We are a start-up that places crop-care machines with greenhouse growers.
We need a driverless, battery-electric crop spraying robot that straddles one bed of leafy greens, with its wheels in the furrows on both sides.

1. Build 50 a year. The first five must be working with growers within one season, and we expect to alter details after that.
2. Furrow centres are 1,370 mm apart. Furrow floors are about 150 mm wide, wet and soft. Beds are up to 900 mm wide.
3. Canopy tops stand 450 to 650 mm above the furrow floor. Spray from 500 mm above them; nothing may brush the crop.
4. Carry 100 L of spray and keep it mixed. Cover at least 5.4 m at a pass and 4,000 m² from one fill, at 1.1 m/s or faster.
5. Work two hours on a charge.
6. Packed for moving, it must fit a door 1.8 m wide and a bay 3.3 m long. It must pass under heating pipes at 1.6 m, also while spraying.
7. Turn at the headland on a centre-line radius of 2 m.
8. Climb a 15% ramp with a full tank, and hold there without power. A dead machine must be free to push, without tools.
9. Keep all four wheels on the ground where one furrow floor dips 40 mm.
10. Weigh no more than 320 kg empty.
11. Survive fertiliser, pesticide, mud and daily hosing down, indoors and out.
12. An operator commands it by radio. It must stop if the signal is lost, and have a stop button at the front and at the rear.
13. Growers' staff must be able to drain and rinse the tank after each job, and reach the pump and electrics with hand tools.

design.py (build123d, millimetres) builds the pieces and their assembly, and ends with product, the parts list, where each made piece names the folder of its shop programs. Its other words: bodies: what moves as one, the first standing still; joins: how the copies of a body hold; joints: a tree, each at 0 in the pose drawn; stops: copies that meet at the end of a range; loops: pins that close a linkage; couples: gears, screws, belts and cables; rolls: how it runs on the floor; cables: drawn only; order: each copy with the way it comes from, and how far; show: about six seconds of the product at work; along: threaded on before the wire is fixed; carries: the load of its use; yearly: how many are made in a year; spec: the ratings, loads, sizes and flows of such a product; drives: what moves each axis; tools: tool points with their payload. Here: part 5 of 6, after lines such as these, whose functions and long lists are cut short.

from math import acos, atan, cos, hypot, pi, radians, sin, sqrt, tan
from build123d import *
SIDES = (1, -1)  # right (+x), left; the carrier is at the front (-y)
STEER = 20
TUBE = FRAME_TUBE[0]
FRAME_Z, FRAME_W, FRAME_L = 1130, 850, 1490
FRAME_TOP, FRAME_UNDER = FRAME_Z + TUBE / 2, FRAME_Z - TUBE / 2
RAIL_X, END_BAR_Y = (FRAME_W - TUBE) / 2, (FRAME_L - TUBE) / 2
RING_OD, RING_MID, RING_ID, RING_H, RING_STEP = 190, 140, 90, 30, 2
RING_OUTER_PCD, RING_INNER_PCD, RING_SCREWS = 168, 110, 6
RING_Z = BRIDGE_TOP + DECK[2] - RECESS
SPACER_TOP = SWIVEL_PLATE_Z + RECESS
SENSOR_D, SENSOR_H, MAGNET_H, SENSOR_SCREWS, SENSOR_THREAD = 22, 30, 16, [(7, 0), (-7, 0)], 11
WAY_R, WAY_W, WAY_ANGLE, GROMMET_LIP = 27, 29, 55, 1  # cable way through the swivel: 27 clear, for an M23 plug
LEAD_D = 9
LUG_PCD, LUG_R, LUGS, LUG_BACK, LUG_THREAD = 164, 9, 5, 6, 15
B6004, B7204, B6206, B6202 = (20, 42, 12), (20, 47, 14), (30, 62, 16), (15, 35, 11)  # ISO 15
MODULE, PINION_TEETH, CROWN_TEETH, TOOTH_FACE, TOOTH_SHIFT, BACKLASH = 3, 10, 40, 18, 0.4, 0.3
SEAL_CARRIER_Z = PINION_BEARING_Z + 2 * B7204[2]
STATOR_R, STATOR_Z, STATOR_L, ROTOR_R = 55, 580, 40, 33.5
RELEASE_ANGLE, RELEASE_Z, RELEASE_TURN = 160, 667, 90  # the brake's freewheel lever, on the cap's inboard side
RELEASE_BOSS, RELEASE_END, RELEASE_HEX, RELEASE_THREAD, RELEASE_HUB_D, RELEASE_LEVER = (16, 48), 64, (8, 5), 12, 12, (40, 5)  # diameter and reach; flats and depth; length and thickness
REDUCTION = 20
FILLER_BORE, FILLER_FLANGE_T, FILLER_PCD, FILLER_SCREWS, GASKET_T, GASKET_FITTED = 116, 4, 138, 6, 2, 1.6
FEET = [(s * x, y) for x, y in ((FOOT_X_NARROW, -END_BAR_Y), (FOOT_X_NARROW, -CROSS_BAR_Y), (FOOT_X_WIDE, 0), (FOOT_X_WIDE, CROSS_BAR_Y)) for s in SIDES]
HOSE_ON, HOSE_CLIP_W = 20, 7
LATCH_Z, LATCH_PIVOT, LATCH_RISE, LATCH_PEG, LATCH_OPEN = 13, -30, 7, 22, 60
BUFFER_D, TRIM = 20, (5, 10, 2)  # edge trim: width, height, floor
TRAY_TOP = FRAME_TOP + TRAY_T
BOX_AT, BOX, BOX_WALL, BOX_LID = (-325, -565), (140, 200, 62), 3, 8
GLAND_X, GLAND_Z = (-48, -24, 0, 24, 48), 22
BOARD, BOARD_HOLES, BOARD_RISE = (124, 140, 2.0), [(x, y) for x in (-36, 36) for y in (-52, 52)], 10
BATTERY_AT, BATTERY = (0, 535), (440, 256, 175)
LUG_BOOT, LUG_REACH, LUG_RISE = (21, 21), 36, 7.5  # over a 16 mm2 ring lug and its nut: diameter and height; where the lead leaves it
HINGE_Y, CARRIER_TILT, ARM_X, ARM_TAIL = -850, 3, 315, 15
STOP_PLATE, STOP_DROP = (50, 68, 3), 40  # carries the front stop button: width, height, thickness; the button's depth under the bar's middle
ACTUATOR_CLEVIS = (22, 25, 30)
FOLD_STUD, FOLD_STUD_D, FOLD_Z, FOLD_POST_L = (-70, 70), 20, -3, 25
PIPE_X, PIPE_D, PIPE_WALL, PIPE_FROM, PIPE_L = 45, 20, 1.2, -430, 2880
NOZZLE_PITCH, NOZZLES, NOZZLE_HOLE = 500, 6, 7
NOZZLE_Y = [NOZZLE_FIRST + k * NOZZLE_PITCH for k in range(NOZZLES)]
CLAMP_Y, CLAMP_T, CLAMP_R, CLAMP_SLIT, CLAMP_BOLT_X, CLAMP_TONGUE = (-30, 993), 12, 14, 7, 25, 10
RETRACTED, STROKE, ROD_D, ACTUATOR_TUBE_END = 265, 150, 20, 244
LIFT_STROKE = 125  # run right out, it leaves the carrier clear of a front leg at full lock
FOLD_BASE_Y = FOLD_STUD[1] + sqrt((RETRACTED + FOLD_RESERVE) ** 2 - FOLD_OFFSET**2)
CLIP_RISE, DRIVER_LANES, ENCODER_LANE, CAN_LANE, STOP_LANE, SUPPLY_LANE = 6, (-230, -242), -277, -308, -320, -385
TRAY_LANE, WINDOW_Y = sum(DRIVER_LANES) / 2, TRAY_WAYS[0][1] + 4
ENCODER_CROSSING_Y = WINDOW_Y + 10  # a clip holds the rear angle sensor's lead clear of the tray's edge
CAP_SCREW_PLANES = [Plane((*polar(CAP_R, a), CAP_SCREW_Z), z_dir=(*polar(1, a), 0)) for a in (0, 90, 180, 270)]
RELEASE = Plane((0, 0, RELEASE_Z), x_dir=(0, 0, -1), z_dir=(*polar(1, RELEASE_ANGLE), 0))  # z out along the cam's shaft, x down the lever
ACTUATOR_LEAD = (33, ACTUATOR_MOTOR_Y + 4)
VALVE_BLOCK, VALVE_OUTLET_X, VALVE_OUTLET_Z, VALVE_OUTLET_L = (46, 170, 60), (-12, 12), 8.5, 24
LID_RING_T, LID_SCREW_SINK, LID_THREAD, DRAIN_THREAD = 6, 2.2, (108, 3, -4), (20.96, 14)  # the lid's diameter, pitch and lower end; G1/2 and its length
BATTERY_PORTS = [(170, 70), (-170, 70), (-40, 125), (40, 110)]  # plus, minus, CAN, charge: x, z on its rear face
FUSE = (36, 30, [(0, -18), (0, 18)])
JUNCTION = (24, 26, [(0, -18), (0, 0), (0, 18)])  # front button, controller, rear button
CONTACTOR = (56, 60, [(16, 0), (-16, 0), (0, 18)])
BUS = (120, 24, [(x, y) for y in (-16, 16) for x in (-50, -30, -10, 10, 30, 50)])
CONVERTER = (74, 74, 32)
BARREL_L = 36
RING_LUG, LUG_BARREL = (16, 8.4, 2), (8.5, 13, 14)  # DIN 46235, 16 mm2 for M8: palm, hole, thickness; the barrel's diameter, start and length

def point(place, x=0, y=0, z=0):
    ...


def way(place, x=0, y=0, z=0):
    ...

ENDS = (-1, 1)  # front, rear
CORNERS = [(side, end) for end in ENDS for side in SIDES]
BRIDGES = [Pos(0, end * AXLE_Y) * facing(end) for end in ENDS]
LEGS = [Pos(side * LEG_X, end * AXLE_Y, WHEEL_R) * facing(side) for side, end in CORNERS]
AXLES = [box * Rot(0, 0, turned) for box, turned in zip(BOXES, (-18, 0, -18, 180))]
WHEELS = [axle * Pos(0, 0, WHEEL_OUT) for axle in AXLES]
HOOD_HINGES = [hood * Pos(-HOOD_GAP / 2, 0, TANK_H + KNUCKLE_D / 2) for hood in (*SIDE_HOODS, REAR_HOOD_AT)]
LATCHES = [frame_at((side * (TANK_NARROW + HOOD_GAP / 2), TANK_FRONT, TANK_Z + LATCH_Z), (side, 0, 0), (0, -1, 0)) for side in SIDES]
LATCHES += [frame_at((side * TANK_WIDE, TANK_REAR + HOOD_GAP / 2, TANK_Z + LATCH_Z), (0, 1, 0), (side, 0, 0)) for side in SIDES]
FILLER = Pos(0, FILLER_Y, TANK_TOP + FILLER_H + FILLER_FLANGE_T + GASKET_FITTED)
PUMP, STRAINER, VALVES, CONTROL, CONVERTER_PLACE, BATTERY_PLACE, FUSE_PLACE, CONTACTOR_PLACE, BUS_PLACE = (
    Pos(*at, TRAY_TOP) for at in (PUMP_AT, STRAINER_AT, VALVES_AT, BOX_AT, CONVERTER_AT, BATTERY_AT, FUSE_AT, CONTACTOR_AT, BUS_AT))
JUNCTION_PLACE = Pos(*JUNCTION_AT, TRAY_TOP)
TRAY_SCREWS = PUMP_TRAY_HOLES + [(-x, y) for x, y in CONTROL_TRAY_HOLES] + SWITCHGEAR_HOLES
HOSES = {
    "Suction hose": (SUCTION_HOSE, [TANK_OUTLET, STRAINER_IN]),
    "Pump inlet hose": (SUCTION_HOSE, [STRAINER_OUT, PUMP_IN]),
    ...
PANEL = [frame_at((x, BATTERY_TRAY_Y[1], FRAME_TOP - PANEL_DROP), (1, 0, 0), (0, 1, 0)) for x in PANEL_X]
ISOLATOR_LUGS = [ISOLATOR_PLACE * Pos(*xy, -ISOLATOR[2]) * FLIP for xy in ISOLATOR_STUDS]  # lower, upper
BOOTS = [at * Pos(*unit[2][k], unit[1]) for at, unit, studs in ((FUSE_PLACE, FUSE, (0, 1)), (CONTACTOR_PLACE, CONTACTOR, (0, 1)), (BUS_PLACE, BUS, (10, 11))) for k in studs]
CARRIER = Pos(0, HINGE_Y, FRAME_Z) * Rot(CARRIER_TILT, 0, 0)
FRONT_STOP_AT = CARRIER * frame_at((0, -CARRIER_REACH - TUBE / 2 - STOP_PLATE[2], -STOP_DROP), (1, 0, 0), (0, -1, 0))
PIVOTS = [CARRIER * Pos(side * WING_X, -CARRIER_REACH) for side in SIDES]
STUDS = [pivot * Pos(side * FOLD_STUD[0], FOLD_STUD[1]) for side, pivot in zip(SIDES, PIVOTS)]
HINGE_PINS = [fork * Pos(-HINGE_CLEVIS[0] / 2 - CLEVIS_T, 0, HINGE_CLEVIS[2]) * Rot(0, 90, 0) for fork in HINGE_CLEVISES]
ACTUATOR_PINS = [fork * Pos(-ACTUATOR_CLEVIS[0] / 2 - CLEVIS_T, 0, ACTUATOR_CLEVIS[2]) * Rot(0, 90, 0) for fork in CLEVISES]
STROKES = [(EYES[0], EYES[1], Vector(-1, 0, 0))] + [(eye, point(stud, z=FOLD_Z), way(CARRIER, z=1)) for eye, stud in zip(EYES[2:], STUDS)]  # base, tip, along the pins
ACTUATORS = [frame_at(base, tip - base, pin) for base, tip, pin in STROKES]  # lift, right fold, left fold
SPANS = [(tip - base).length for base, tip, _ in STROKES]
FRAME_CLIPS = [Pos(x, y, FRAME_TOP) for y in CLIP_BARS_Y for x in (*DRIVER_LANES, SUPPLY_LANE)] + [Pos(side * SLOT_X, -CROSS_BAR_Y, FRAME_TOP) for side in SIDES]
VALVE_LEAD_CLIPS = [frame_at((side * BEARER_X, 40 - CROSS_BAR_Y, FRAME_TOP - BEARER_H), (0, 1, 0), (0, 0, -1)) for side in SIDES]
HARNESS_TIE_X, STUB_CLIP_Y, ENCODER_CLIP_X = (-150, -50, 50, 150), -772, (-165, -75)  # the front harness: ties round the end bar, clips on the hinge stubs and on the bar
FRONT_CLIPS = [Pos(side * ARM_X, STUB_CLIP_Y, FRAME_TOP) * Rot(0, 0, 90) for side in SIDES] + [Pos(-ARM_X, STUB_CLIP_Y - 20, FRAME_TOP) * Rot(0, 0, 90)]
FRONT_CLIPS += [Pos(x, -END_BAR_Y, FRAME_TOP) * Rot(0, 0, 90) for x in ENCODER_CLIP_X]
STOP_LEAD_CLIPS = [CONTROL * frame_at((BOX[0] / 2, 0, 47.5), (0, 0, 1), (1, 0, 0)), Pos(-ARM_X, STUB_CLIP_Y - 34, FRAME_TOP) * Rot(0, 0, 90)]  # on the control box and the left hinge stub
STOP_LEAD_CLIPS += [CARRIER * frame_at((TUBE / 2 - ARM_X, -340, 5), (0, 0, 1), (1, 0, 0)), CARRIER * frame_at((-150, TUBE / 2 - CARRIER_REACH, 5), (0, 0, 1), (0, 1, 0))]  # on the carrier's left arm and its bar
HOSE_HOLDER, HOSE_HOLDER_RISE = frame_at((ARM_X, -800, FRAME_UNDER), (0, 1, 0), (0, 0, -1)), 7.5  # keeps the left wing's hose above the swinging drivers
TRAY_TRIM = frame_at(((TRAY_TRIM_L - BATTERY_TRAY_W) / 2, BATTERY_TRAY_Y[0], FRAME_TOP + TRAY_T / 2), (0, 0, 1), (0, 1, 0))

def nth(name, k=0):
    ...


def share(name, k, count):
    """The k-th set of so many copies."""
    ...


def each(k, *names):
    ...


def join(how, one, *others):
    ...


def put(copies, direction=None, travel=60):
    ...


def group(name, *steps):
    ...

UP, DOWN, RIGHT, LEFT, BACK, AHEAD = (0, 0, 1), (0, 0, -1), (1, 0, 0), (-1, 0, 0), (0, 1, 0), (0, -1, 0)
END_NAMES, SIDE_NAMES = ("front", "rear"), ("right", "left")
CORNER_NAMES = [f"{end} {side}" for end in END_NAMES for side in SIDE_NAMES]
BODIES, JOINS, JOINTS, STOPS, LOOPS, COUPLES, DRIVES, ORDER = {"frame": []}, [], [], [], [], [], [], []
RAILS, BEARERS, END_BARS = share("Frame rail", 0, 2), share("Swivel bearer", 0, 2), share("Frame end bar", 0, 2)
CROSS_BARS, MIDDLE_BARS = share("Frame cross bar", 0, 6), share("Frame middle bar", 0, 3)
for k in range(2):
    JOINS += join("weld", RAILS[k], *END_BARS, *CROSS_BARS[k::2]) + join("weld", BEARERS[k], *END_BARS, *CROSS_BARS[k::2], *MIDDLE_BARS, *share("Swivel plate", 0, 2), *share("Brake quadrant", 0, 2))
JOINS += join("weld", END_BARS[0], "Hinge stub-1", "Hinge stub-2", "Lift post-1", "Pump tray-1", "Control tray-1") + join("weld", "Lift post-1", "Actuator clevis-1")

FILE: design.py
JOINS += join("weld", END_BARS[1], "Corner post-1", "Corner post-2", "Battery tray-1") + join("weld", "Battery tray-1", *BEARERS)
JOINS += join("weld", "Lift post-1", "Tube cap-5")
for k, tray_name in enumerate(("Pump tray-1", "Control tray-1")):
    JOINS += join("weld", END_BARS[k], *share("Tube cap", k, 2)) + join("press", nth("Corner post", k), nth("Post plug", k))
    JOINS += join("weld", nth("Hinge stub", k), nth("Hinge clevis", k)) + join("weld", tray_name, RAILS[k], CROSS_BARS[k])
    JOINS += join("weld", RAILS[k], nth("Wing rest", k))
    JOINS += join("glue", RAILS[k], nth("Hood buffer", k)) + join("glue", END_BARS[1], nth("Hood buffer", 2 + k)) + join("glue", BEARERS[k], nth("Small cable clip", 6 + k))
LANE_CLIPS, MOTOR_LEAD_CLIPS = share("Cable clip", 1, len(FRAME_CLIPS)), share("Cable clip", 8, 2) + share("Cable clip", 9, 2)
for k, bar_name in enumerate(CROSS_BARS[3::2]):
    JOINS += join("glue", bar_name, *LANE_CLIPS[3 * k:3 * k + 3], *share("Small cable clip", k, 3))
JOINS += join("glue", MIDDLE_BARS[0], *LANE_CLIPS[6:]) + join("glue", "Hinge stub-1", "Hose holder-1")
HARNESS_CLIPS, HARNESS_TIES = [nth("Small cable clip", 8 + k) for k in range(len(FRONT_CLIPS))], share("Harness tie", 0, len(HARNESS_TIE_X))
JOINS += join("glue", "Hinge stub-1", HARNESS_CLIPS[0]) + join("glue", "Hinge stub-2", *HARNESS_CLIPS[1:3]) + join("glue", END_BARS[0], *HARNESS_CLIPS[3:]) + join("tie", END_BARS[0], *HARNESS_TIES)
BATTERY_CLIPS = share("Cable clip", 10, 2) + share("Cable clip", 11, 2) + [nth("Small cable clip", 8 + len(FRONT_CLIPS))]
STOP_CLIPS = [nth("Small cable clip", 9 + len(FRONT_CLIPS) + k) for k in range(len(STOP_LEAD_CLIPS))]
JOINS += join("glue", "Control box-1", STOP_CLIPS[0]) + join("glue", "Hinge stub-2", STOP_CLIPS[1])
JOINS += join("glue", "Battery tray-1", *BATTERY_CLIPS) + join("clamp", "Tray edge trim-1", "Battery tray-1")
for k, bar_name in enumerate((END_BARS[0], END_BARS[0], *CROSS_BARS)):
    JOINS += join("weld", bar_name, nth("Frame sleeve", k))
ORDER += [put(BEARERS[0]), put(END_BARS + MIDDLE_BARS, UP), put(share("Swivel plate", 0, 2), LEFT), put(BEARERS[1], LEFT), put(CROSS_BARS, UP), put(RAILS, UP), put(share("Frame sleeve", 0, len(FEET)), UP),
          put(share("Hinge stub", 0, 2) + ["Lift post-1"], AHEAD), put(share("Hinge clevis", 0, 2) + ["Actuator clevis-1"], AHEAD), put(share("Tube cap", 0, 5), UP), put(share("Brake quadrant", 0, 2), DOWN),
          put(share("Corner post", 0, 2) + share("Wing rest", 0, 2) + ["Pump tray-1", "Control tray-1", "Battery tray-1"], UP, 100), put(share("Hood buffer", 0, 4) + share("Post plug", 0, 2), UP),
          put(share("Plate grommet", 0, 2) + share("Tray grommet", 0, 3), UP, 20), put("Tray edge trim-1", AHEAD, 12),
          put(LANE_CLIPS + share("Small cable clip", 0, 6) + HARNESS_CLIPS + BATTERY_CLIPS + STOP_CLIPS[1:2], UP), put(share("Small cable clip", 3, 2) + ["Hose holder-1"], DOWN),
          *[put(nth(name, k), (side * out, 0, 0), 20) for k, side in enumerate(SIDES) for name, out in (("Wing buffer", 1), ("Buffer nut", -1))]]

# Each leg: gearbox, wheel, gear motor. The gearbox is filled for life with gear oil up to its plug.
# Both bearings are pressed on to the axle by their inner rings; case and cover slide over the outer ones, which centre the cover before its seal meets the track.
for k, (corner, (side, end)) in enumerate(zip(CORNER_NAMES, CORNERS)):
    bridge, out, inward, key_side = f"{END_NAMES[k // 2]} bridge", (side, 0, 0), (-side, 0, 0), way(AXLES[k], x=1)
    pinion_outer, pinion_inner = share("Pinion bearing outer ring", k, 2), share("Pinion bearing inner ring", k, 2)
    spokes, gussets, flanges, sleeve_pins = share("Wheel spoke", k, 3), share("Wheel gusset", k, 3), share("Leg flange", k, 2), share("Sleeve pin", k, 2)
    motor_parts = each(k, "Motor case", "Motor stator", "Motor brake", "Motor encoder") + share("Motor bearing", k, 2)
    BODIES.setdefault(bridge, []).extend([
        *each(k, "Leg column", "Right brace", "Left brace", "Leg tie", "Hub case", "Hub cover", "Oil plug with thread sealant", "Cover O-ring", "Boss bearing outer ring", "Axle bearing outer ring", "Axle seal",
              "Seal carrier", "Carrier O-ring", "Input seal", "Reducer collar", "Reducer ring", "Motor cap", "Driver plate", "Motor driver", "Driver plug"),
        *flanges, *pinion_outer, *motor_parts, *share("Cover screw with thread lock", k, LUGS), *share("Case screw with thread lock", k, 4), *share("Reducer screw with thread lock", k, 4),
        *share("Motor cap screw with thread lock", k, 4), *share("Motor tie screw", k, 4), *share("Driver screw with thread lock", k, 2),
        *share("Brace bolt", k, 4), *share("Brace bush", k, 4), *share("Brace nut", k, 4), *share("Brace sleeve", k, 4), *share("Brace saddle", k, 2), *share("Socket collar", k, 2),
        *each(k, "Supply plug", "Motor plug"), nth("Cable clip", k), nth("Cable clip", 4 + k), MOTOR_LEAD_CLIPS[k]])
    BODIES[f"{corner} wheel"] = each(k, "Axle", "Crown gear", "Mesh shim", "Crown shim", "Crown key", "Wheel key", "Boss bearing inner ring", "Axle bearing inner ring", "Wheel hub", "Wheel rim", "Rim rib", "Tyre",
                                     "Wheel washer", "Wheel screw with thread lock") + spokes + gussets
    BODIES[f"{corner} leg shaft"] = each(k, "Bevel pinion", "Pinion shim", "Pinion nut with thread lock", "Shaft sleeve", "Leg shaft", "Reducer output") + pinion_inner + sleeve_pins
    BODIES[f"{corner} rotor"] = each(k, "Motor rotor", "Reducer sun")
    BODIES[f"{corner} brake release"] = each(k, "Release cam", "Release lever", "Lever screw with thread lock")
    release = LEGS[k] * Location(RELEASE)
    JOINS += join("weld", nth("Leg column", k), *flanges, *each(k, "Right brace", "Left brace")) + join("weld", nth("Leg tie", k), *each(k, "Right brace", "Left brace"))
    JOINS += join("glue", nth("Leg tie", k), nth("Cable clip", 4 + k)) + join("glue", nth("Bridge tie", 4 * (k // 2) + (side != end)), nth("Cable clip", k))
    JOINS += join("weld", nth("Right brace", k), *share("Brace sleeve", 2 * k, 2)) + join("weld", nth("Left brace", k), *share("Brace sleeve", 2 * k + 1, 2)) + join("press", nth("Hub cover", k), nth("Axle seal", k))
    JOINS += join("press", nth("Axle", k), *each(k, "Boss bearing inner ring", "Axle bearing inner ring")) + join("press", nth("Bevel pinion", k), *pinion_inner)
    JOINS += join("press", nth("Shaft sleeve", k), *sleeve_pins) + join("press", nth("Seal carrier", k), nth("Input seal", k)) + join("press", nth("Motor rotor", k), nth("Reducer sun", k))  # on two flats
    JOINS += join("weld", nth("Wheel hub", k), *spokes) + join("weld", nth("Wheel rim", k), nth("Rim rib", k), *spokes)
    JOINS += join("glue", nth("Tyre", k), *each(k, "Wheel rim", "Rim rib"))  # the tyre maker moulds and vulcanises the rubber on to rim and rib
    for i in range(3):
        JOINS += join("weld", gussets[i], spokes[i], spokes[(i + 1) % 3])
    JOINTS += [{"name": f"{corner} wheel", "type": "hinge", "on": bridge, "moves": f"{corner} wheel", "at": WHEELS[k].position, "axis": RIGHT},
               {"name": f"{corner} leg shaft", "type": "hinge", "on": bridge, "moves": f"{corner} leg shaft", "at": point(LEGS[k], z=SEAL_CARRIER_Z - B7204[2]), "axis": UP},
               {"name": f"{corner} rotor", "type": "hinge", "on": bridge, "moves": f"{corner} rotor", "at": point(LEGS[k], z=STATOR_Z), "axis": UP},
               {"name": f"{corner} brake release", "type": "hinge", "on": bridge, "moves": f"{corner} brake release", "at": point(release, z=RELEASE_BOSS[1]), "axis": way(release, z=1),
                "range": [0, RELEASE_TURN], "holds_by": each(k, "Motor brake", "Release cam")}]
    COUPLES += [{"follows": f"{corner} leg shaft", "drive": f"{corner} wheel", "ratio": -side * CROWN_TEETH / PINION_TEETH, "between": each(k, "Bevel pinion", "Crown gear")},
                {"follows": f"{corner} rotor", "drive": f"{corner} leg shaft", "ratio": REDUCTION, "between": each(k, "Reducer sun", "Reducer output"), "unit": True}]
    DRIVES += [{"joint": f"{corner} wheel", "by": each(k, "Motor stator", "Motor rotor"), "rated": 105, "peak": 105, "speed": 225, "brake": True}]
    ORDER += [
        group(f"{corner} pinion", put(nth("Bevel pinion", k)), put(nth("Pinion shim", k), UP, 80), *[put(rings, UP, 80) for rings in zip(pinion_outer, pinion_inner)], put(nth("Pinion nut with thread lock", k), UP)),
        group(f"{corner} seal", put(nth("Seal carrier", k)), put(nth("Input seal", k), UP), put(nth("Carrier O-ring", k), UP, 20)),
        group(f"{corner} axle", put(nth("Axle", k)), put(nth("Mesh shim", k), out, 150), put(nth("Crown key", k), key_side), put(nth("Crown gear", k), out, 150), put(nth("Crown shim", k), out, 120),
              put(each(k, "Axle bearing outer ring", "Axle bearing inner ring"), out, 110), put(each(k, "Boss bearing outer ring", "Boss bearing inner ring"), inward)),
        group(f"{corner} cover", put(nth("Hub cover", k)), put(nth("Oil plug with thread sealant", k), out), put(each(k, "Axle seal", "Cover O-ring"), inward)),
        group(f"{corner} gearbox", put(nth("Hub case", k)), put(f"@{corner} pinion", UP, 80), put(f"@{corner} seal", UP),
              put(f"@{corner} axle", out, 100), put(f"@{corner} cover", out, 130), put(share("Cover screw with thread lock", k, LUGS), out), put(nth("Wheel key", k), key_side),
              put(nth("Shaft sleeve", k), UP), put(nth("Leg shaft", k), UP), put(sleeve_pins, BACK, 30)),
        group(f"{corner} wheel", put(nth("Wheel hub", k)), put(spokes, out), put(gussets, out), put(nth("Wheel rim", k), out, 80), put(nth("Rim rib", k), out), {"put": [nth("Tyre", k)], "in_place": "poured"}),
        group(f"{corner} gear motor", put(each(k, "Reducer collar", "Reducer ring", "Reducer output", "Reducer sun")), put(motor_parts + each(k, "Motor rotor", "Release cam"), UP), put(share("Motor tie screw", k, 4), DOWN, 90),
              put(nth("Motor cap", k), UP, 70), *[put(screw, way(LEGS[k], *plane.z_dir), 20) for screw, plane in zip(share("Motor cap screw with thread lock", k, 4), CAP_SCREW_PLANES)],
              *[put(copy, way(release, z=1), 30) for copy in each(k, "Release lever", "Lever screw with thread lock")]),
        group(f"{corner} leg", put(nth("Leg column", k)), put(flanges[0], DOWN), put(flanges[1], UP), put(nth("Right brace", k), (0, side, 0)), put(nth("Leg tie", k), (0, -side, 0)), put(nth("Left brace", k), (0, -side, 0)),
              put(share("Brace sleeve", k, 4), UP), put(f"@{corner} gearbox", DOWN, 420), put(share("Case screw with thread lock", k, 4), UP, 30), put(f"@{corner} gear motor", UP, 260), put(share("Reducer screw with thread lock", k, 4), DOWN, 30),
              put(f"@{corner} wheel", out, 90), put(nth("Wheel washer", k), out), put(nth("Wheel screw with thread lock", k), out))]

# Each bridge is steered by the difference between its wheels' speeds, against a friction brake that holds it when a wheel loses grip under drive; one wheel's own brake can still overcome it.
for j, end_name in enumerate(END_NAMES):
    bridge, tubes, ties, corners = f"{end_name} bridge", each(j, "Outer bridge tube", "Inner bridge tube"), share("Bridge tie", j, 4), (2 * j, 2 * j + 1)
    linings, brake_stack = share("Friction washer", j, 2), each(j, "Pressure plate", "Brake spring", "Spring seat", "Brake nut")
    BODIES[bridge] += tubes + ties + each(j, "Bridge deck", "Deck grommet", "Stop post", "Stop buffer", "Slewing outer ring", "Encoder magnet", "Brake post") + linings + brake_stack
    BODIES[bridge] += share("Magnet screw with thread lock", j, 2) + share("Outer ring screw with thread lock", j, RING_SCREWS)
    JOINS += join("weld", tubes[0], *ties) + join("weld", tubes[1], *ties) + join("weld", nth("Bridge deck", j), *ties[:2], nth("Brake post", j))
    for k in corners:
        end_tie = ties[2 + (CORNERS[k][0] != ENDS[j])]
        JOINS += join("weld", nth("Driver plate", k), end_tie) + join("glue", end_tie, MOTOR_LEAD_CLIPS[k])
        JOINS += [[tubes[hand != ENDS[j]], collar_name, "weld"] for hand, collar_name in zip(SIDES, share("Socket collar", k, 2))]
    JOINS += join("weld", nth("Stop post", j), tubes[1]) + join("glue", nth("Stop post", j), nth("Stop buffer", j))
    JOINS += join("glue", nth("Brake post", j), linings[0]) + join("glue", brake_stack[0], linings[1])  # bonded linings
    JOINTS.insert(j, {"name": f"{end_name} steering", "type": "hinge", "on": "frame", "moves": bridge, "at": point(BRIDGES[j], z=RING_Z + RING_H / 2), "axis": UP, "range": [-STEER, STEER],
                      "holds_by": [linings[1], nth("Brake quadrant", j)]})
    STOPS += [{"joint": f"{end_name} steering", "at": angle, "between": [BEARERS[k % 2], nth("Stop buffer", j)]} for k, angle in zip(corners, (STEER * ENDS[j], -STEER * ENDS[j]))]
    ORDER += [
        group(bridge, put(tubes[0]), put(ties, UP), put(tubes[1], UP), put([*each(j, "Bridge deck", "Stop post"), *share("Driver plate", j, 2)], UP), put(nth("Brake post", j), UP),
              *[put(share("Socket collar", k, 2), (CORNERS[k][0], 0, 0)) for k in corners],
              put([*each(j, "Stop buffer", "Deck grommet", "Encoder magnet"), linings[0]], UP), put(share("Magnet screw with thread lock", j, 2) + share("Cable clip", j, 2), DOWN),
              put(each(j, "Slewing outer ring", "Slewing inner ring"), UP), put(share("Outer ring screw with thread lock", j, RING_SCREWS), DOWN), put(nth("Swivel spacer", j), UP),
              *[put(f"@{CORNER_NAMES[k]} leg", (CORNERS[k][0], 0, 0), 180) for k in corners], put(share("Brace saddle", j, 4), UP), put(share("Brace bolt", j, 8), UP, 70),
              put(share("Brace bush", j, 8), DOWN), put(share("Brace nut", j, 8), DOWN),
              *[put(each(k, "Motor driver", "Driver plug"), UP) for k in corners], put(share("Driver screw with thread lock", j, 4), DOWN),
              put(share("Cable clip", 2 + j, 2) + [MOTOR_LEAD_CLIPS[k] for k in corners], UP), *[put(each(k, "Supply plug", "Motor plug"), (-CORNERS[k][0], 0, 0), 20) for k in corners]),
        put(nth("Steering angle encoder", j), DOWN), put(share("Encoder screw with thread lock", j, 2), UP)]

# Pump, valves and electrics go on the trays, then the frame is set on its bridges.
SUCTION_LINE = ["Pump-1", "Pump inlet hose-1", "Suction strainer-1", "Suction hose-1"]
ORDER += [
    group("control box", put("Control box-1"), *[step for k, out in enumerate((AHEAD, BACK)) for step in (
              put(share("Cable gland", k, len(GLAND_X)), out), {"put": share("Gland nut", k, len(GLAND_X)), "path": [[0, -30 * out[1], 0], [0, 0, 70]]})],
          put("Controller board-1", UP, 80), put(share("Board screw", 0, 4), UP, 80), put("Control box lid-1", UP), put(share("Box lid screw", 0, 4), UP)),
    put(["Pump-1", "Valve block-1", "Converter-1", "Stop junction-1", "Main fuse-1", "Contactor-1", "Bus block-1"], UP, 120), *[put(copy, BACK, 30) for copy in SUCTION_LINE[1:]],
    put("@control box", UP, 120), put(STOP_CLIPS[0], RIGHT, 20), put(share("Tray screw with nylon patch", 0, len(TRAY_SCREWS)), DOWN),
    put(["Emergency stop button-1", "Radio receiver-1", "Charge socket-1"], BACK), put(share("Panel nut", 0, 3), AHEAD, 45), put(share("Terminal boot", 0, len(BOOTS)), UP),
    put("Isolator switch-1", AHEAD, 25), put(["Isolator knob-1", *share("Isolator screw with nylon patch", 0, 2)], BACK), *[put(share(name, 0, 2), AHEAD, 25) for name in ("Ring lug", "Terminal nut", "Lug boot")],
    group("panel box", put("Panel box-1"), put("Panel box end-1", AHEAD)), put("@panel box", DOWN, 80), put(share("Panel box screw", 0, 4), DOWN), put(share("Panel box nut", 0, 4), UP)]
JOINS += join("weld", "Panel box-1", "Panel box end-1") + join("press", "Isolator switch-1", "Isolator knob-1", *share("Lug boot", 0, 2))
for k, unit_name in enumerate(("Main fuse-1", "Contactor-1", "Bus block-1")):
    JOINS += join("press", unit_name, *share("Terminal boot", k, 2))
for j, end_name in enumerate(END_NAMES):
    ORDER += [put(f"@{end_name} bridge", DOWN, 120), put(share("Inner ring screw", j, RING_SCREWS), UP, 80),
              *[put(copy, UP) for copy in (nth("Friction washer", 2 * j + 1), *each(j, "Pressure plate", "Brake spring", "Spring seat", "Brake nut"))]]
ORDER += [put("Battery-1", UP, 120), put(share("Battery screw with nylon patch", 0, 4), DOWN, 25)]

# The tank, with three hoods on piano hinges.
WALLS, BAFFLES = ["Right tank wall-1", "Left tank wall-1"], ["Narrow baffle-1", "Wide baffle-1"]
JOINS += join("weld", "Tank floor-1", *WALLS, *BAFFLES, *share("Tank foot", 0, len(FEET)), "Sight tube elbow-1", "Sump wall-1") + join("weld", "Tank top-1", *WALLS, "Filler neck-1")
JOINS += join("weld", WALLS[0], WALLS[1], *BAFFLES, "Outlet bend-1", "Dip pipe-1", "Agitator pipe-1", "Small barb-1") + join("weld", WALLS[1], *BAFFLES, "Agitator pipe-1")
JOINS += join("weld", "Sump floor-1", "Sump wall-1", "Drain socket-1") + join("weld", "Outlet bend-1", "Outlet barb-1")
JOINS += join("weld", "Filler neck-1", "Small barb-2", "Filler flange-1") + join("rests", "Filler basket-1", "Lid ring-1") + join("clamp", "Edge trim-1", "Rear hood skin-1")
SIDE_SKINS, FRONT_STOP = share("Side hood skin", 0, 2), ["Stop plate-1", "Emergency stop button-2", "Panel nut-4"]
HOODS = [(f"{name} hood", SIDE_SKINS[k], share("Side hood end", k, 2), nth("Side hinge leaf", k), nth("Side hinge flap", k), [k], (SIDES[k], 0, 0)) for k, name in enumerate(SIDE_NAMES)]
HOODS += [("rear hood", "Rear hood skin-1", share("Rear hood end", 0, 2), "Rear hinge leaf-1", "Rear hinge flap-1", [2, 3], BACK)]
LATCH_NAMES = ["right latch", "left latch", "rear right latch", "rear left latch"]
KEEPER_PLATES = ["Side hood end-2", "Side hood end-3", "Rear hood end-2", "Rear hood end-1"]
HOOD_OPEN, HOOD_RESTS = (173.05, 173.05, 180.85), ("Lid ring-1", "Lid ring-1", "Tank top-1")  # opened right over, a hood lies on the tank
FOLDED, OPEN = SPANS[1], hypot(FOLD_BASE_Y - FOLD_STUD[0], FOLD_STUD[1] - TUBE / 2 - ACTUATOR_CLEVIS[2])
WINGS_OPEN = {f"{name} fold stroke": OPEN - FOLDED for name in SIDE_NAMES}
WINGS_AJAR = {name: 15 for name in WINGS_OPEN}  # enough for the side hoods to pass; without power, a key winds the actuators so far
for k, (hood, skin, ends, leaf, flap, latches, outward) in enumerate(HOODS):
    BODIES[hood] = [skin, *ends, flap, *[nth("Latch keeper", i) for i in latches], nth("Hood pull", k) if k < 2 else "Edge trim-1"]
    JOINS += join("weld", skin, *ends, flap) + join("weld", leaf, *(WALLS[k:k + 1] or WALLS))
    JOINTS += [{"name": hood, "type": "hinge", "on": "frame", "moves": hood, "at": HOOD_HINGES[k].position, "axis": way(HOOD_HINGES[k], y=-1), "range": [0, HOOD_OPEN[k]], "holds_by": "hand",
                "after": {LATCH_NAMES[i]: LATCH_OPEN for i in latches} | (WINGS_AJAR if k < 2 else {})}]
    STOPS += [{"joint": hood, "at": HOOD_OPEN[k], "between": [skin, HOOD_RESTS[k]]}]
    ORDER += [group(hood, put(skin), put(ends[0], way(HOOD_HINGES[k], y=1)), put(ends[1], way(HOOD_HINGES[k], y=-1)), *[put(nth("Latch keeper", i), way(LATCHES[i], z=1)) for i in latches],
                    put([leaf, flap], UP))]
for k, latch in enumerate(LATCH_NAMES):
    BODIES[latch] = [nth("Latch hasp", k)]
    JOINS += join("weld", nth("Latch base", k), WALLS[k % 2]) + join("weld", nth("Latch keeper", k), KEEPER_PLATES[k])
    JOINTS += [{"name": latch, "type": "hinge", "on": "frame", "moves": latch, "at": point(LATCHES[k], LATCH_PIVOT, 0, LATCH_RISE), "axis": way(LATCHES[k], y=-1), "range": [0, LATCH_OPEN],
                "holds_by": each(k, "Latch base", "Latch hasp")}]
BODIES["lid"] = ["Tank lid-1"]
JOINTS += [{"name": "lid", "type": "screw", "on": "frame", "moves": "lid", "at": FILLER.position, "axis": UP, "pitch": LID_THREAD[1], "range": [0, 1260], "comes_out": True}]
JOINS += [[nth("Hood pull", k), SIDE_SKINS[k], "snap"] for k in range(2)]
ORDER += [
    group("sump", put("Sump floor-1"), put("Sump wall-1", UP), put("Drain socket-1", DOWN)),
    group("tank", put("Tank floor-1"), put(share("Tank foot", 0, len(FEET)) + ["Sight tube elbow-1"], DOWN), put("@sump", DOWN), put(WALLS[0], UP), put(WALLS[1], UP), put(["Dip pipe-1", "Agitator pipe-1"], UP, 250),
          put(BAFFLES, UP, 200), put("Tank top-1", UP), put("Filler neck-1", UP), put("Filler flange-1", UP), put(["Outlet bend-1", "Small barb-1"], RIGHT), put(["Outlet barb-1", "Small barb-2"], AHEAD),
          *[put(f"@{hood[0]}", hood[-1], 250) for hood in HOODS],
          *[put(each(k, "Latch base", "Latch hasp"), way(LATCHES[k], z=1)) for k in range(4)], put("Hood pull-1", RIGHT), put("Hood pull-2", LEFT),
          put(share("Tank mount", 0, len(FEET)), DOWN),
          put(["Edge trim-1", "Drain cock-1"], DOWN), put("Lid gasket-1", UP), put("Lid ring-1", UP), put(share("Lid ring screw with thread sealant", 0, FILLER_SCREWS), UP), put("Filler basket-1", UP, 150), put("Tank lid-1", UP)),
    {"put": ["@tank"], "path": [[0, HOSE_ON + 1, 0], [0, 0, 220]]},  # set down, then slid forward into the suction hose
    put(share("Tank washer", 0, len(FEET)), DOWN, 20), put(share("Tank screw with thread lock", 0, len(FEET)), DOWN, 50)]

# The spray runs from the sump through the strainer and the pump to the valves. The twelve tips take 9.5 of the pump's 15 L/min;
# the rest overflows at the regulator, and stirs the tank through the agitator's six jets.
HOSE_TAILS = [("Outlet barb-1", "Suction strainer-1"), ("Suction strainer-1", "Pump-1"), ("Pump-1", "Valve block-1"), ("Valve block-1", "Small barb-1"), ("Small barb-2", "Sight tube elbow-1")]
CLIPS = share("Suction hose clip", 0, 4) + share("Hose clip", 0, 6)
for k, (hose, tails) in enumerate(zip(HOSES, HOSE_TAILS)):
    JOINS += join("clamp", nth(hose), *tails, *CLIPS[2 * k:2 * k + 2])
ORDER += [{"put": [nth(hose) for hose in HOSES if nth(hose) not in SUCTION_LINE], "in_place": "threaded"}, {"put": CLIPS, "in_place": "opened"}]  # bent and pushed on to the barbs, clips and all

# The carrier tilts; each wing folds. An actuator closes a loop round each of the three hinges.
ARMS, TOP, FORE, AFT = share("Carrier arm", 0, 2), way(CARRIER, z=1), way(CARRIER, y=-1), way(CARRIER, y=1)
CASES, RODS = ["Lift actuator-1", *share("Fold actuator", 0, 2)], ["Lift rod-1", *share("Actuator rod", 0, 2)]
LIFT_RANGE = [RETRACTED - SPANS[0], RETRACTED + LIFT_STROKE - SPANS[0]]  # from one of the actuator's own ends to the other
BAR_CAPS, ARM_CAPS = ["Tube cap-6", "Tube cap-7"], ["Tube cap-8", "Tube cap-9"]
BODIES["carrier"] = ["Carrier bar-1", "Carrier cross-1", "Carrier stub-1", "Actuator clevis-2", "Actuator pin-2", "Actuator clip-2", *ARMS, *share("Hinge bush", 0, 4), *share("Wing bush", 0, 4), *share("Arm tie", 0, 4), *BAR_CAPS, *FRONT_STOP, *STOP_CLIPS[2:]]
JOINS += join("glue", ARMS[1], STOP_CLIPS[2]) + join("glue", "Carrier bar-1", STOP_CLIPS[3])
JOINS += join("weld", "Carrier bar-1", *ARMS, *BAR_CAPS, "Carrier stub-1", FRONT_STOP[0]) + join("weld", "Carrier cross-1", ARMS[0], "Carrier stub-1", "Actuator clevis-2")
JOINTS += [{"name": "carrier tilt", "type": "hinge", "on": "frame", "moves": "carrier", "at": CARRIER.position, "axis": RIGHT}]
ORDER += [
    group("carrier", put("Carrier bar-1"), put([*ARMS, *BAR_CAPS, "Carrier stub-1"], AFT), put("Carrier cross-1", TOP), put(FRONT_STOP[0], FORE), put("Actuator clevis-2", AFT), put("Hinge sleeve-1", RIGHT), put("Hinge sleeve-2", LEFT),
          put(share("Wing bracket", 0, 2), -TOP), put(share("Wing sleeve", 0, 2) + share("Fold stud", 0, 2), TOP, 80),
          put(["Hinge bush-1", "Hinge bush-3"], RIGHT), put(["Hinge bush-2", "Hinge bush-4"], LEFT), put(["Wing bush-1", "Wing bush-3"], TOP), put(["Wing bush-2", "Wing bush-4"], -TOP),
          put(FRONT_STOP[1], FORE), put(FRONT_STOP[2], AFT, 45), put(STOP_CLIPS[2], RIGHT, 20), put(STOP_CLIPS[3], AFT, 20)),
    put("@carrier", FORE), put("Hinge pin-1", RIGHT), put("Hinge pin-2", LEFT), *[put(nth("Hinge clip", k), way(HINGE_PINS[k], x=-1), 30) for k in range(2)],
    put([CASES[0], RODS[0]], (0, -0.4, 1), 80), put(share("Actuator pin", 0, 2), RIGHT), *[put(nth("Actuator clip", k), way(ACTUATOR_PINS[k], x=-1), 30) for k in range(2)]]
for k, (side, side_name) in enumerate(zip(SIDES, SIDE_NAMES)):
    wing, arm, pipe_name, clamps = f"{side_name} wing", nth("Wing arm", k), nth("Boom pipe", k), share("Pipe clamp", k, 2)
    nozzles = list(zip(*[share(name, k, NOZZLES) for name in ("Nozzle body", "Nozzle cap", "Check valve cap")]))
    fitting = each(k, "Pipe elbow", "Pipe nut", "Push-in connector", "Connector collet")
    BODIES["carrier"] += each(k, "Hinge sleeve", "Wing bracket", "Wing sleeve", "Fold stud", "Stud clip")
    BODIES[wing] = [arm, ARM_CAPS[k], pipe_name, *clamps, *fitting, *sum(nozzles, ()), *each(k, "Wing pin", "Wing washer", "Wing screw with thread lock", "Fold post", "Stay spreader", "Pipe finger", "Stay eye", "Loop tie", "Pipe end cap"),
                    *each(2 + k, "Actuator clevis", "Actuator pin", "Actuator clip"), *share("Arm sleeve", k, 2), *share("Clamp screw", k, 2), *share("Cam lever", k, 2), *share("Cam nut", k, 2)]
    JOINS += join("weld", nth("Hinge sleeve", k), ARMS[k]) + join("press", nth("Hinge sleeve", k), *share("Hinge bush", k, 2)) + join("press", nth("Wing sleeve", k), *share("Wing bush", k, 2))
    JOINS += join("weld", nth("Wing bracket", k), "Carrier bar-1", *each(k, "Wing sleeve", "Fold stud"))
    JOINS += join("weld", arm, ARM_CAPS[k], *each(k, "Wing pin", "Fold post", "Stay spreader", "Pipe finger"), *share("Arm sleeve", k, 2)) + join("weld", nth("Actuator clevis", 2 + k), nth("Fold post", k))
    JOINS += join("weld", pipe_name, nth("Stay eye", k)) + join("tie", ARMS[k], *share("Arm tie", k, 2)) + join("tie", pipe_name, nth("Loop tie", k))
    JOINS += join("clamp", pipe_name, *clamps, *share("Nozzle body", k, NOZZLES), fitting[0], nth("Pipe end cap", k))
    JOINTS += [{"name": f"{side_name} fold", "type": "hinge", "on": "carrier", "moves": wing, "at": PIVOTS[k].position, "axis": TOP * -side}]
    STOPS += [{"joint": f"{side_name} fold stroke", "at": 0, "between": [arm, nth("Wing buffer", k)]}]  # the potentiometer is taught there, with the backlash taken up
    bodies, tips, valve_caps = zip(*nozzles)
    threaded = sorted([*zip(NOZZLE_Y, bodies), *zip(CLAMP_Y, clamps)], key=lambda item: -item[0])  # the nozzles' saddles hinge open and screw shut round the pipe
    ORDER += [
        group(f"{side_name} pipe", put(pipe_name), put(nth("Stay eye", k), AFT, 240), *[put(copy, FORE, y - PIPE_FROM + 50) for y, copy in threaded], put(tips, -TOP), put(valve_caps, AFT * side),
              group(f"{side_name} elbow", put(fitting[0]), put(fitting[1], AFT), put(fitting[2:], (side, 0, 0))), put(f"@{side_name} elbow", FORE), put(nth("Pipe end cap", k), AFT),
              put(share("Cam lever", k, 2), TOP), put(share("Cam nut", k, 2), -TOP)),
        group(wing, put(arm), put(ARM_CAPS[k], FORE), put(each(k, "Wing pin", "Pipe finger") + share("Arm sleeve", k, 2), TOP, 110), put(nth("Stay spreader", k), AFT), put(nth("Fold post", k), -TOP), put(nth("Actuator clevis", 2 + k), (-side, 0, 0)),
              put(f"@{side_name} pipe", (side, 0, 0)), put(share("Clamp screw", k, 2), TOP)),
        {**put(f"@{wing}", TOP, 200), "turn": {"at": PIVOTS[k].position, "axis": TOP * -side, "angle": 10}}, put(nth("Wing washer", k), -TOP), put(nth("Wing screw with thread lock", k), -TOP),
        {"put": [CASES[1 + k], RODS[1 + k]], "turn": {"at": STUDS[k].position, "axis": TOP * side, "angle": 7}, "from": TOP, "travel": 80},
        put(nth("Actuator pin", 2 + k), TOP), put(nth("Actuator clip", 2 + k), way(ACTUATOR_PINS[2 + k], x=-1), 20), put(nth("Stud clip", k), LEFT, 20)]
for k, (name, on, pushes) in enumerate((("lift", "frame", "carrier"), ("right fold", "right wing", "carrier"), ("left fold", "left wing", "carrier"))):
    BODIES[f"{name} actuator"], BODIES[f"{name} rod"] = [CASES[k]], [RODS[k]]
    JOINTS += [{"name": f"{name} actuator pivot", "type": "hinge", "on": on, "moves": f"{name} actuator", "at": ACTUATORS[k].position, "axis": way(ACTUATORS[k], z=1)},
               {"name": f"{name} stroke", "type": "slide", "on": f"{name} actuator", "moves": f"{name} rod", "at": point(ACTUATORS[k], ACTUATOR_TUBE_END), "axis": way(ACTUATORS[k], x=1),
                **({"range": [0, OPEN - FOLDED]} if k else {"range": LIFT_RANGE, "after": WINGS_OPEN})}]  # the controller, not a catch, holds the lift back until both folds' potentiometers read open
    LOOPS += [{"between": [f"{name} rod", pushes], "at": STROKES[k][1], "axis": way(ACTUATORS[k], z=1)}]
    DRIVES += [{"joint": f"{name} stroke", "by": [CASES[k], RODS[k]], "rated": 1500, "peak": 2000, "speed": 10, "brake": True}]  # the self-locking lead screw is the brake
ORDER += [{"put": share("Arm tie", 0, 4) + share("Loop tie", 0, 2) + HARNESS_TIES, "in_place": "tied"}]

# Supply rails
#   48 V, 80 A: battery -> main fuse -> isolator switch -> contactor -> bus block, by 16 mm2 leads; minus straight to the bus block.
#   24 V, 20 A: the converter, fed from the battery's side of the contactor through the bus block's 15 A auxiliary way, so that the controller
#   starts first and outlives a stop; 2 x 2.5 mm2 to the controller board, fused there at 15 A, and again at 10 A for the pump, 1 A for the stop loop and 2 A for the valves.
#   5 V, 1 A and 3.3 V, 0.1 A: regulators on the controller board.
# Loads and inputs
#   Four wheel motors (12 A rated, 25 A peak, but held by their drivers' locked limit to 105 N m at the wheel), each with brake, Hall sensors and encoder: its own driver, by a hybrid lead of thin-wall cores with an M23 plug,
#   3 x 2.5 mm2 and 9 x 0.25 mm2 (brake 2, Hall 3, encoder 2, their supply 2). Each driver: 2 x 2.5 mm2 and a CAN pair, with an M23 plug of another coding, from a 25 A way of the bus block.
#   Lift and fold actuators (2.5 A peak), each with a potentiometer for its true position and an end signal: H-bridges U5 to U7, by six-core leads to the plugs J4 to J6.
#   Pump (7.5 A): fed through the relay K1 and the fuse F4, and switched by Q1, by J7; the controller reads its current at a shunt, and cuts it over 9 A.
#   Two spray valves (0.35 A): Q2 and Q3, and the pressure sensor, by J8.
#   Steering angle encoders: analogue inputs, by J9 and J10. Radio receiver and battery monitor: CAN, by the bus block's hub and J2.
#   The front and the rear stop button and the receiver's fail-safe relay lie in series with the contactor's coil, switched by Q4, on J3: each cuts the drives, and the brakes close.
#   The front button's two cores join this loop in the stop junction, behind the control box.
#   The same loop enables the buffers U8 and U9, so a stop also cuts the actuators, the pump and the valves; it drops K1 too, which stops the pump even if Q1 has failed short.
#   The charge socket goes to the battery's own fused charge port. There is no fan.


def cable(d, finish, *stages, radius=0):
    """Each stage is a body and the corners that it carries. The corners are rounded as far as the straights between them allow."""
    corners = [(body, Vector(at)) for body, *points in stages for at in points]
    runs = [b - a for (_, a), (_, b) in zip(corners, corners[1:])]
    wanted = [0, *[(radius or 4 * d) * tan(radians(a.get_angle(b)) / 2) for a, b in zip(runs, runs[1:])], 0]
    room = [1, *[min(1, run.length / (a + b or 1)) for run, a, b in zip(runs, wanted, wanted[1:])], 1]
    setbacks, through = [want * min(room[k], room[k + 1]) for k, want in enumerate(wanted)], []
    for k, run in enumerate(runs):
        for (body, at), shift in ((corners[k], setbacks[k]), (corners[k + 1], -setbacks[k + 1])):
            at += run.normalized() * shift
            if not through or (at - Vector(through[-1][1])).length > 1 or shift == 0:
                through.append([body, [round(v, 2) for v in at], [round(v, 4) for v in run.normalized()]])
    return {"d": d, "finish": finish, "through": through}


def on(place, *points):
    return [point(place, *at) for at in points]


def out_of(place, root, outward, reach):
    """A terminal, and a point straight out from it."""
    return [point(place, *root), point(place, *root) + Vector(outward) * reach]


def terminal(place, unit, k, rise):
    return out_of(place, (*unit[2][k], unit[1] + 8), UP, rise)


def battery_port(k, reach):
    x, z = BATTERY_PORTS[k]
    return out_of(BATTERY_PLACE, (x, BATTERY[1] / 2 + 12, z), BACK, reach)


def behind_panel(k, reach, x=0):
    return out_of(PANEL[k], (x, 0, -BARREL_L), AHEAD, reach)


def from_isolator(k, x):
    """From a lug's barrel across to where the lead turns up."""
    barrel = point(ISOLATOR_LUGS[k], LUG_BARREL[1] + LUG_BARREL[2], 0, LUG_RISE)
    return [barrel, Vector(x, barrel.Y, barrel.Z)]


def from_board(end, k):
    """From a coded plug on the board out through its gland."""
    x, wire_z = GLAND_X[k], BOARD_RISE + BOARD[2] + 7
    return on(CONTROL, (x, end * (BOARD[1] / 2 - 3), wire_z), (x, end * (BOARD[1] / 2 + 2), wire_z), (x, end * (BOX[1] / 2 - 13), GLAND_Z), (x, end * (BOX[1] / 2 + 26), GLAND_Z))


def to_encoder(end):
    """Down through the swivel plate's slot, into the encoder's side."""
    return on(BRIDGES[end > 0], (0, WAY_R, FRAME_Z + 19 * (end < 0)), (0, WAY_R, SPACER_TOP - 22), (0, SENSOR_D / 2, SPACER_TOP - 22))


SHEATH, RED_SHEATH, HOSE_BLACK = "black rubber", "red plastic", "black plastic"
OVER, UNDER = FRAME_TOP + CLIP_RISE, FRAME_UNDER - 7  # the harness's heights over and under the frame's tubes
OVER_TRAY, ON_TRIM = TRAY_TOP + CLIP_RISE, point(TRAY_TRIM, x=(TRIM[0] + LEAD_D) / 2)
VALVE_LEAD, HOSE_HELD = point(VALVE_LEAD_CLIPS[0], z=CLIP_RISE), point(HOSE_HOLDER, z=HOSE_HOLDER_RISE)
FRONT_X = [BOX_AT[0] + x for x in GLAND_X]


def over_end_bar(k, y):
    """From a front gland, out under the hood's edge."""
    return [*from_board(-1, k), (FRONT_X[k], -722, OVER + 1), (FRONT_X[k], y, OVER + 1)]


def under_end_bar(lane, *xs):
    """Points in one of the three lanes that the ties hold, counted from the front."""
    return [(x, -END_BAR_Y + 5.7 * (lane - 1), FRAME_UNDER - 3.2) for x in xs]


def through_clip(k, before=25, beyond=25):
    at = point(FRONT_CLIPS[k], z=CLIP_RISE)
    return [at - (before, 0, 0), at + (beyond, 0, 0)]


BESIDE_BOX, ON_STUB = (point(clip, z=CLIP_RISE) for clip in STOP_LEAD_CLIPS[:2])  # where the front stop button's lead is held
CABLES = [
    cable(9, RED_SHEATH, ("frame", *battery_port(0, 45), *terminal(FUSE_PLACE, FUSE, 0, 45)[::-1])),
    cable(9, RED_SHEATH, ("frame", *terminal(FUSE_PLACE, FUSE, 1, 38), (182, 819, 1222), *from_isolator(1, 182)[::-1]), radius=28),
    cable(9, RED_SHEATH, ("frame", *from_isolator(0, 194), (194, 790, 1252), *terminal(CONTACTOR_PLACE, CONTACTOR, 0, 38)[::-1])),
    cable(9, RED_SHEATH, ("frame", *terminal(CONTACTOR_PLACE, CONTACTOR, 1, 46), *terminal(BUS_PLACE, BUS, 11, 82)[::-1])),
    cable(9, SHEATH, ("frame", *battery_port(1, 50), (-150, 800, 1262), *terminal(BUS_PLACE, BUS, 10, 84)[::-1])),
    cable(5, SHEATH, ("frame", *battery_port(2, 30), *terminal(BUS_PLACE, BUS, 5, 93)[::-1])),
    cable(7, SHEATH, ("frame", *behind_panel(2, 75), (205, 762, UNDER), (207, 778, 1256), *battery_port(3, 45)[::-1])),
    cable(5, SHEATH, ("frame", *behind_panel(1, 40), (-188, 792, UNDER), (-188, 822, 1160), (-188, 835, 1235), *terminal(BUS_PLACE, BUS, 9, 57)[::-1])),
    cable(7, SHEATH, ("frame", *terminal(BUS_PLACE, BUS, 7, 50), (-300, 790, 1228), (-335, 690, 1228), (-335, 620, OVER), (SUPPLY_LANE, 540, OVER), (SUPPLY_LANE, -280, OVER),
                      *out_of(CONVERTER_PLACE, (-7, CONVERTER[1] / 2, 12), BACK, 20)[::-1])),
    cable(7, SHEATH, ("frame", *from_board(1, 0), *out_of(CONVERTER_PLACE, (5, -CONVERTER[1] / 2, 18), AHEAD, 12)[::-1])),
    cable(5, SHEATH, ("frame", *from_board(1, 1), (-325, -400, 1188), *terminal(JUNCTION_PLACE, JUNCTION, 1, 32)[::-1])),
    cable(5, SHEATH, ("frame", *terminal(JUNCTION_PLACE, JUNCTION, 0, 28), BESIDE_BOX + (0, 95, 0), BESIDE_BOX - (0, 143, 0), (-400, -708, BESIDE_BOX.Z), (-400, -708, OVER + 1), (-400, ON_STUB.Y, OVER + 1),
                      ON_STUB + (25, 0, 0), (-288, -855, FRAME_Z + 12)),
          ("carrier", *on(CARRIER, (17.5 - ARM_X, -55, 8.5), (17.5 - ARM_X, -150, 8.5), (21 - ARM_X, -310, 5), (21 - ARM_X, -394, 5), (-100, -394, 5), (-75, -350, -STOP_DROP)),
           *out_of(FRONT_STOP_AT, (0, 0, -BARREL_L), AFT, 47)[::-1])),
    cable(5, SHEATH, ("frame", *terminal(JUNCTION_PLACE, JUNCTION, 2, 28), (-300, -330, 1200), (STOP_LANE, -280, OVER), (STOP_LANE, 760, OVER), (-275, 812, 1170), (-204, 812, 1170), (-204, 808, UNDER),
                                                         *behind_panel(0, 25, -4)[::-1])),
    cable(5, SHEATH, ("frame", *behind_panel(0, 16, 4), *behind_panel(1, 16, -7)[::-1])),
    cable(5, SHEATH, ("frame", *behind_panel(1, 22, 7), (0, 795, UNDER - 12), (207, 795, UNDER - 12), (207, 830, 1240), *terminal(CONTACTOR_PLACE, CONTACTOR, 2, 26)[::-1])),
    cable(5, SHEATH, ("frame", *from_board(1, 2), (CAN_LANE, -350, OVER), (CAN_LANE, 740, OVER), (-240, 811, 1205), *terminal(BUS_PLACE, BUS, 6, 27)[::-1])),
    cable(6, SHEATH, ("frame", *from_board(1, 3), (-295, -295, OVER + 9), (-255, -290, OVER + 1), (-170, VALVE_LEAD.Y, VALVE_LEAD.Z), (170, VALVE_LEAD.Y, VALVE_LEAD.Z),
                      (260, -290, OVER + 2), (405, -290, OVER + 2), (410, -470, OVER + 12),
                      *out_of(VALVES, (15, VALVE_BLOCK[1] / 2, 18), BACK, 22)[::-1])),
    cable(4, SHEATH, ("frame", *from_board(1, 4), (ENCODER_LANE, -350, OVER), (ENCODER_LANE, 650, OVER), (-265, ENCODER_CROSSING_Y, OVER_TRAY), (-90, ENCODER_CROSSING_Y, OVER + 2), (0, ENCODER_CROSSING_Y, OVER + 6),
                      (0, WINDOW_Y - 22, FRAME_Z), *to_encoder(1))),
    cable(4, SHEATH, ("frame", *over_end_bar(3, -756), (-245, -756, OVER + 5), (-196, -754, OVER), *through_clip(3, 15, 0)[:1], *through_clip(4)[1:], (0, -680, OVER - 2), *to_encoder(-1))),
    cable(6, SHEATH, ("frame", *over_end_bar(4, -750), (-240, -750, FRAME_Z), (-200, -748, UNDER + 1), *under_end_bar(2, -172, 172), (200, -748, UNDER + 1), (235, -750, FRAME_Z),
                      (265, -752, OVER + 2), point(PUMP, -30, -72.5, 6.5))),
    cable(5, SHEATH, ("frame", *over_end_bar(2, -762), (-285, -762, OVER), (-200, -755, UNDER), *under_end_bar(1, -170, -30), (5, -736, UNDER - 8), (28, -785, UNDER - 6),
                      (30, -815, 1068), (32, -870, 1072), (32, -845, 1175)),
          ("lift actuator", (34, -925, 1285), *on(ACTUATORS[0], (*ACTUATOR_LEAD, -47), (*ACTUATOR_LEAD, -27))), radius=28),
    cable(5, RED_SHEATH, ("frame", *out_of(CONTACTOR_PLACE, (CONTACTOR[2][0][0], -8, CONTACTOR[1] + 4), AHEAD, 42), (-90, 742, 1205), *terminal(BUS_PLACE, BUS, 2, 28)[::-1])),
]
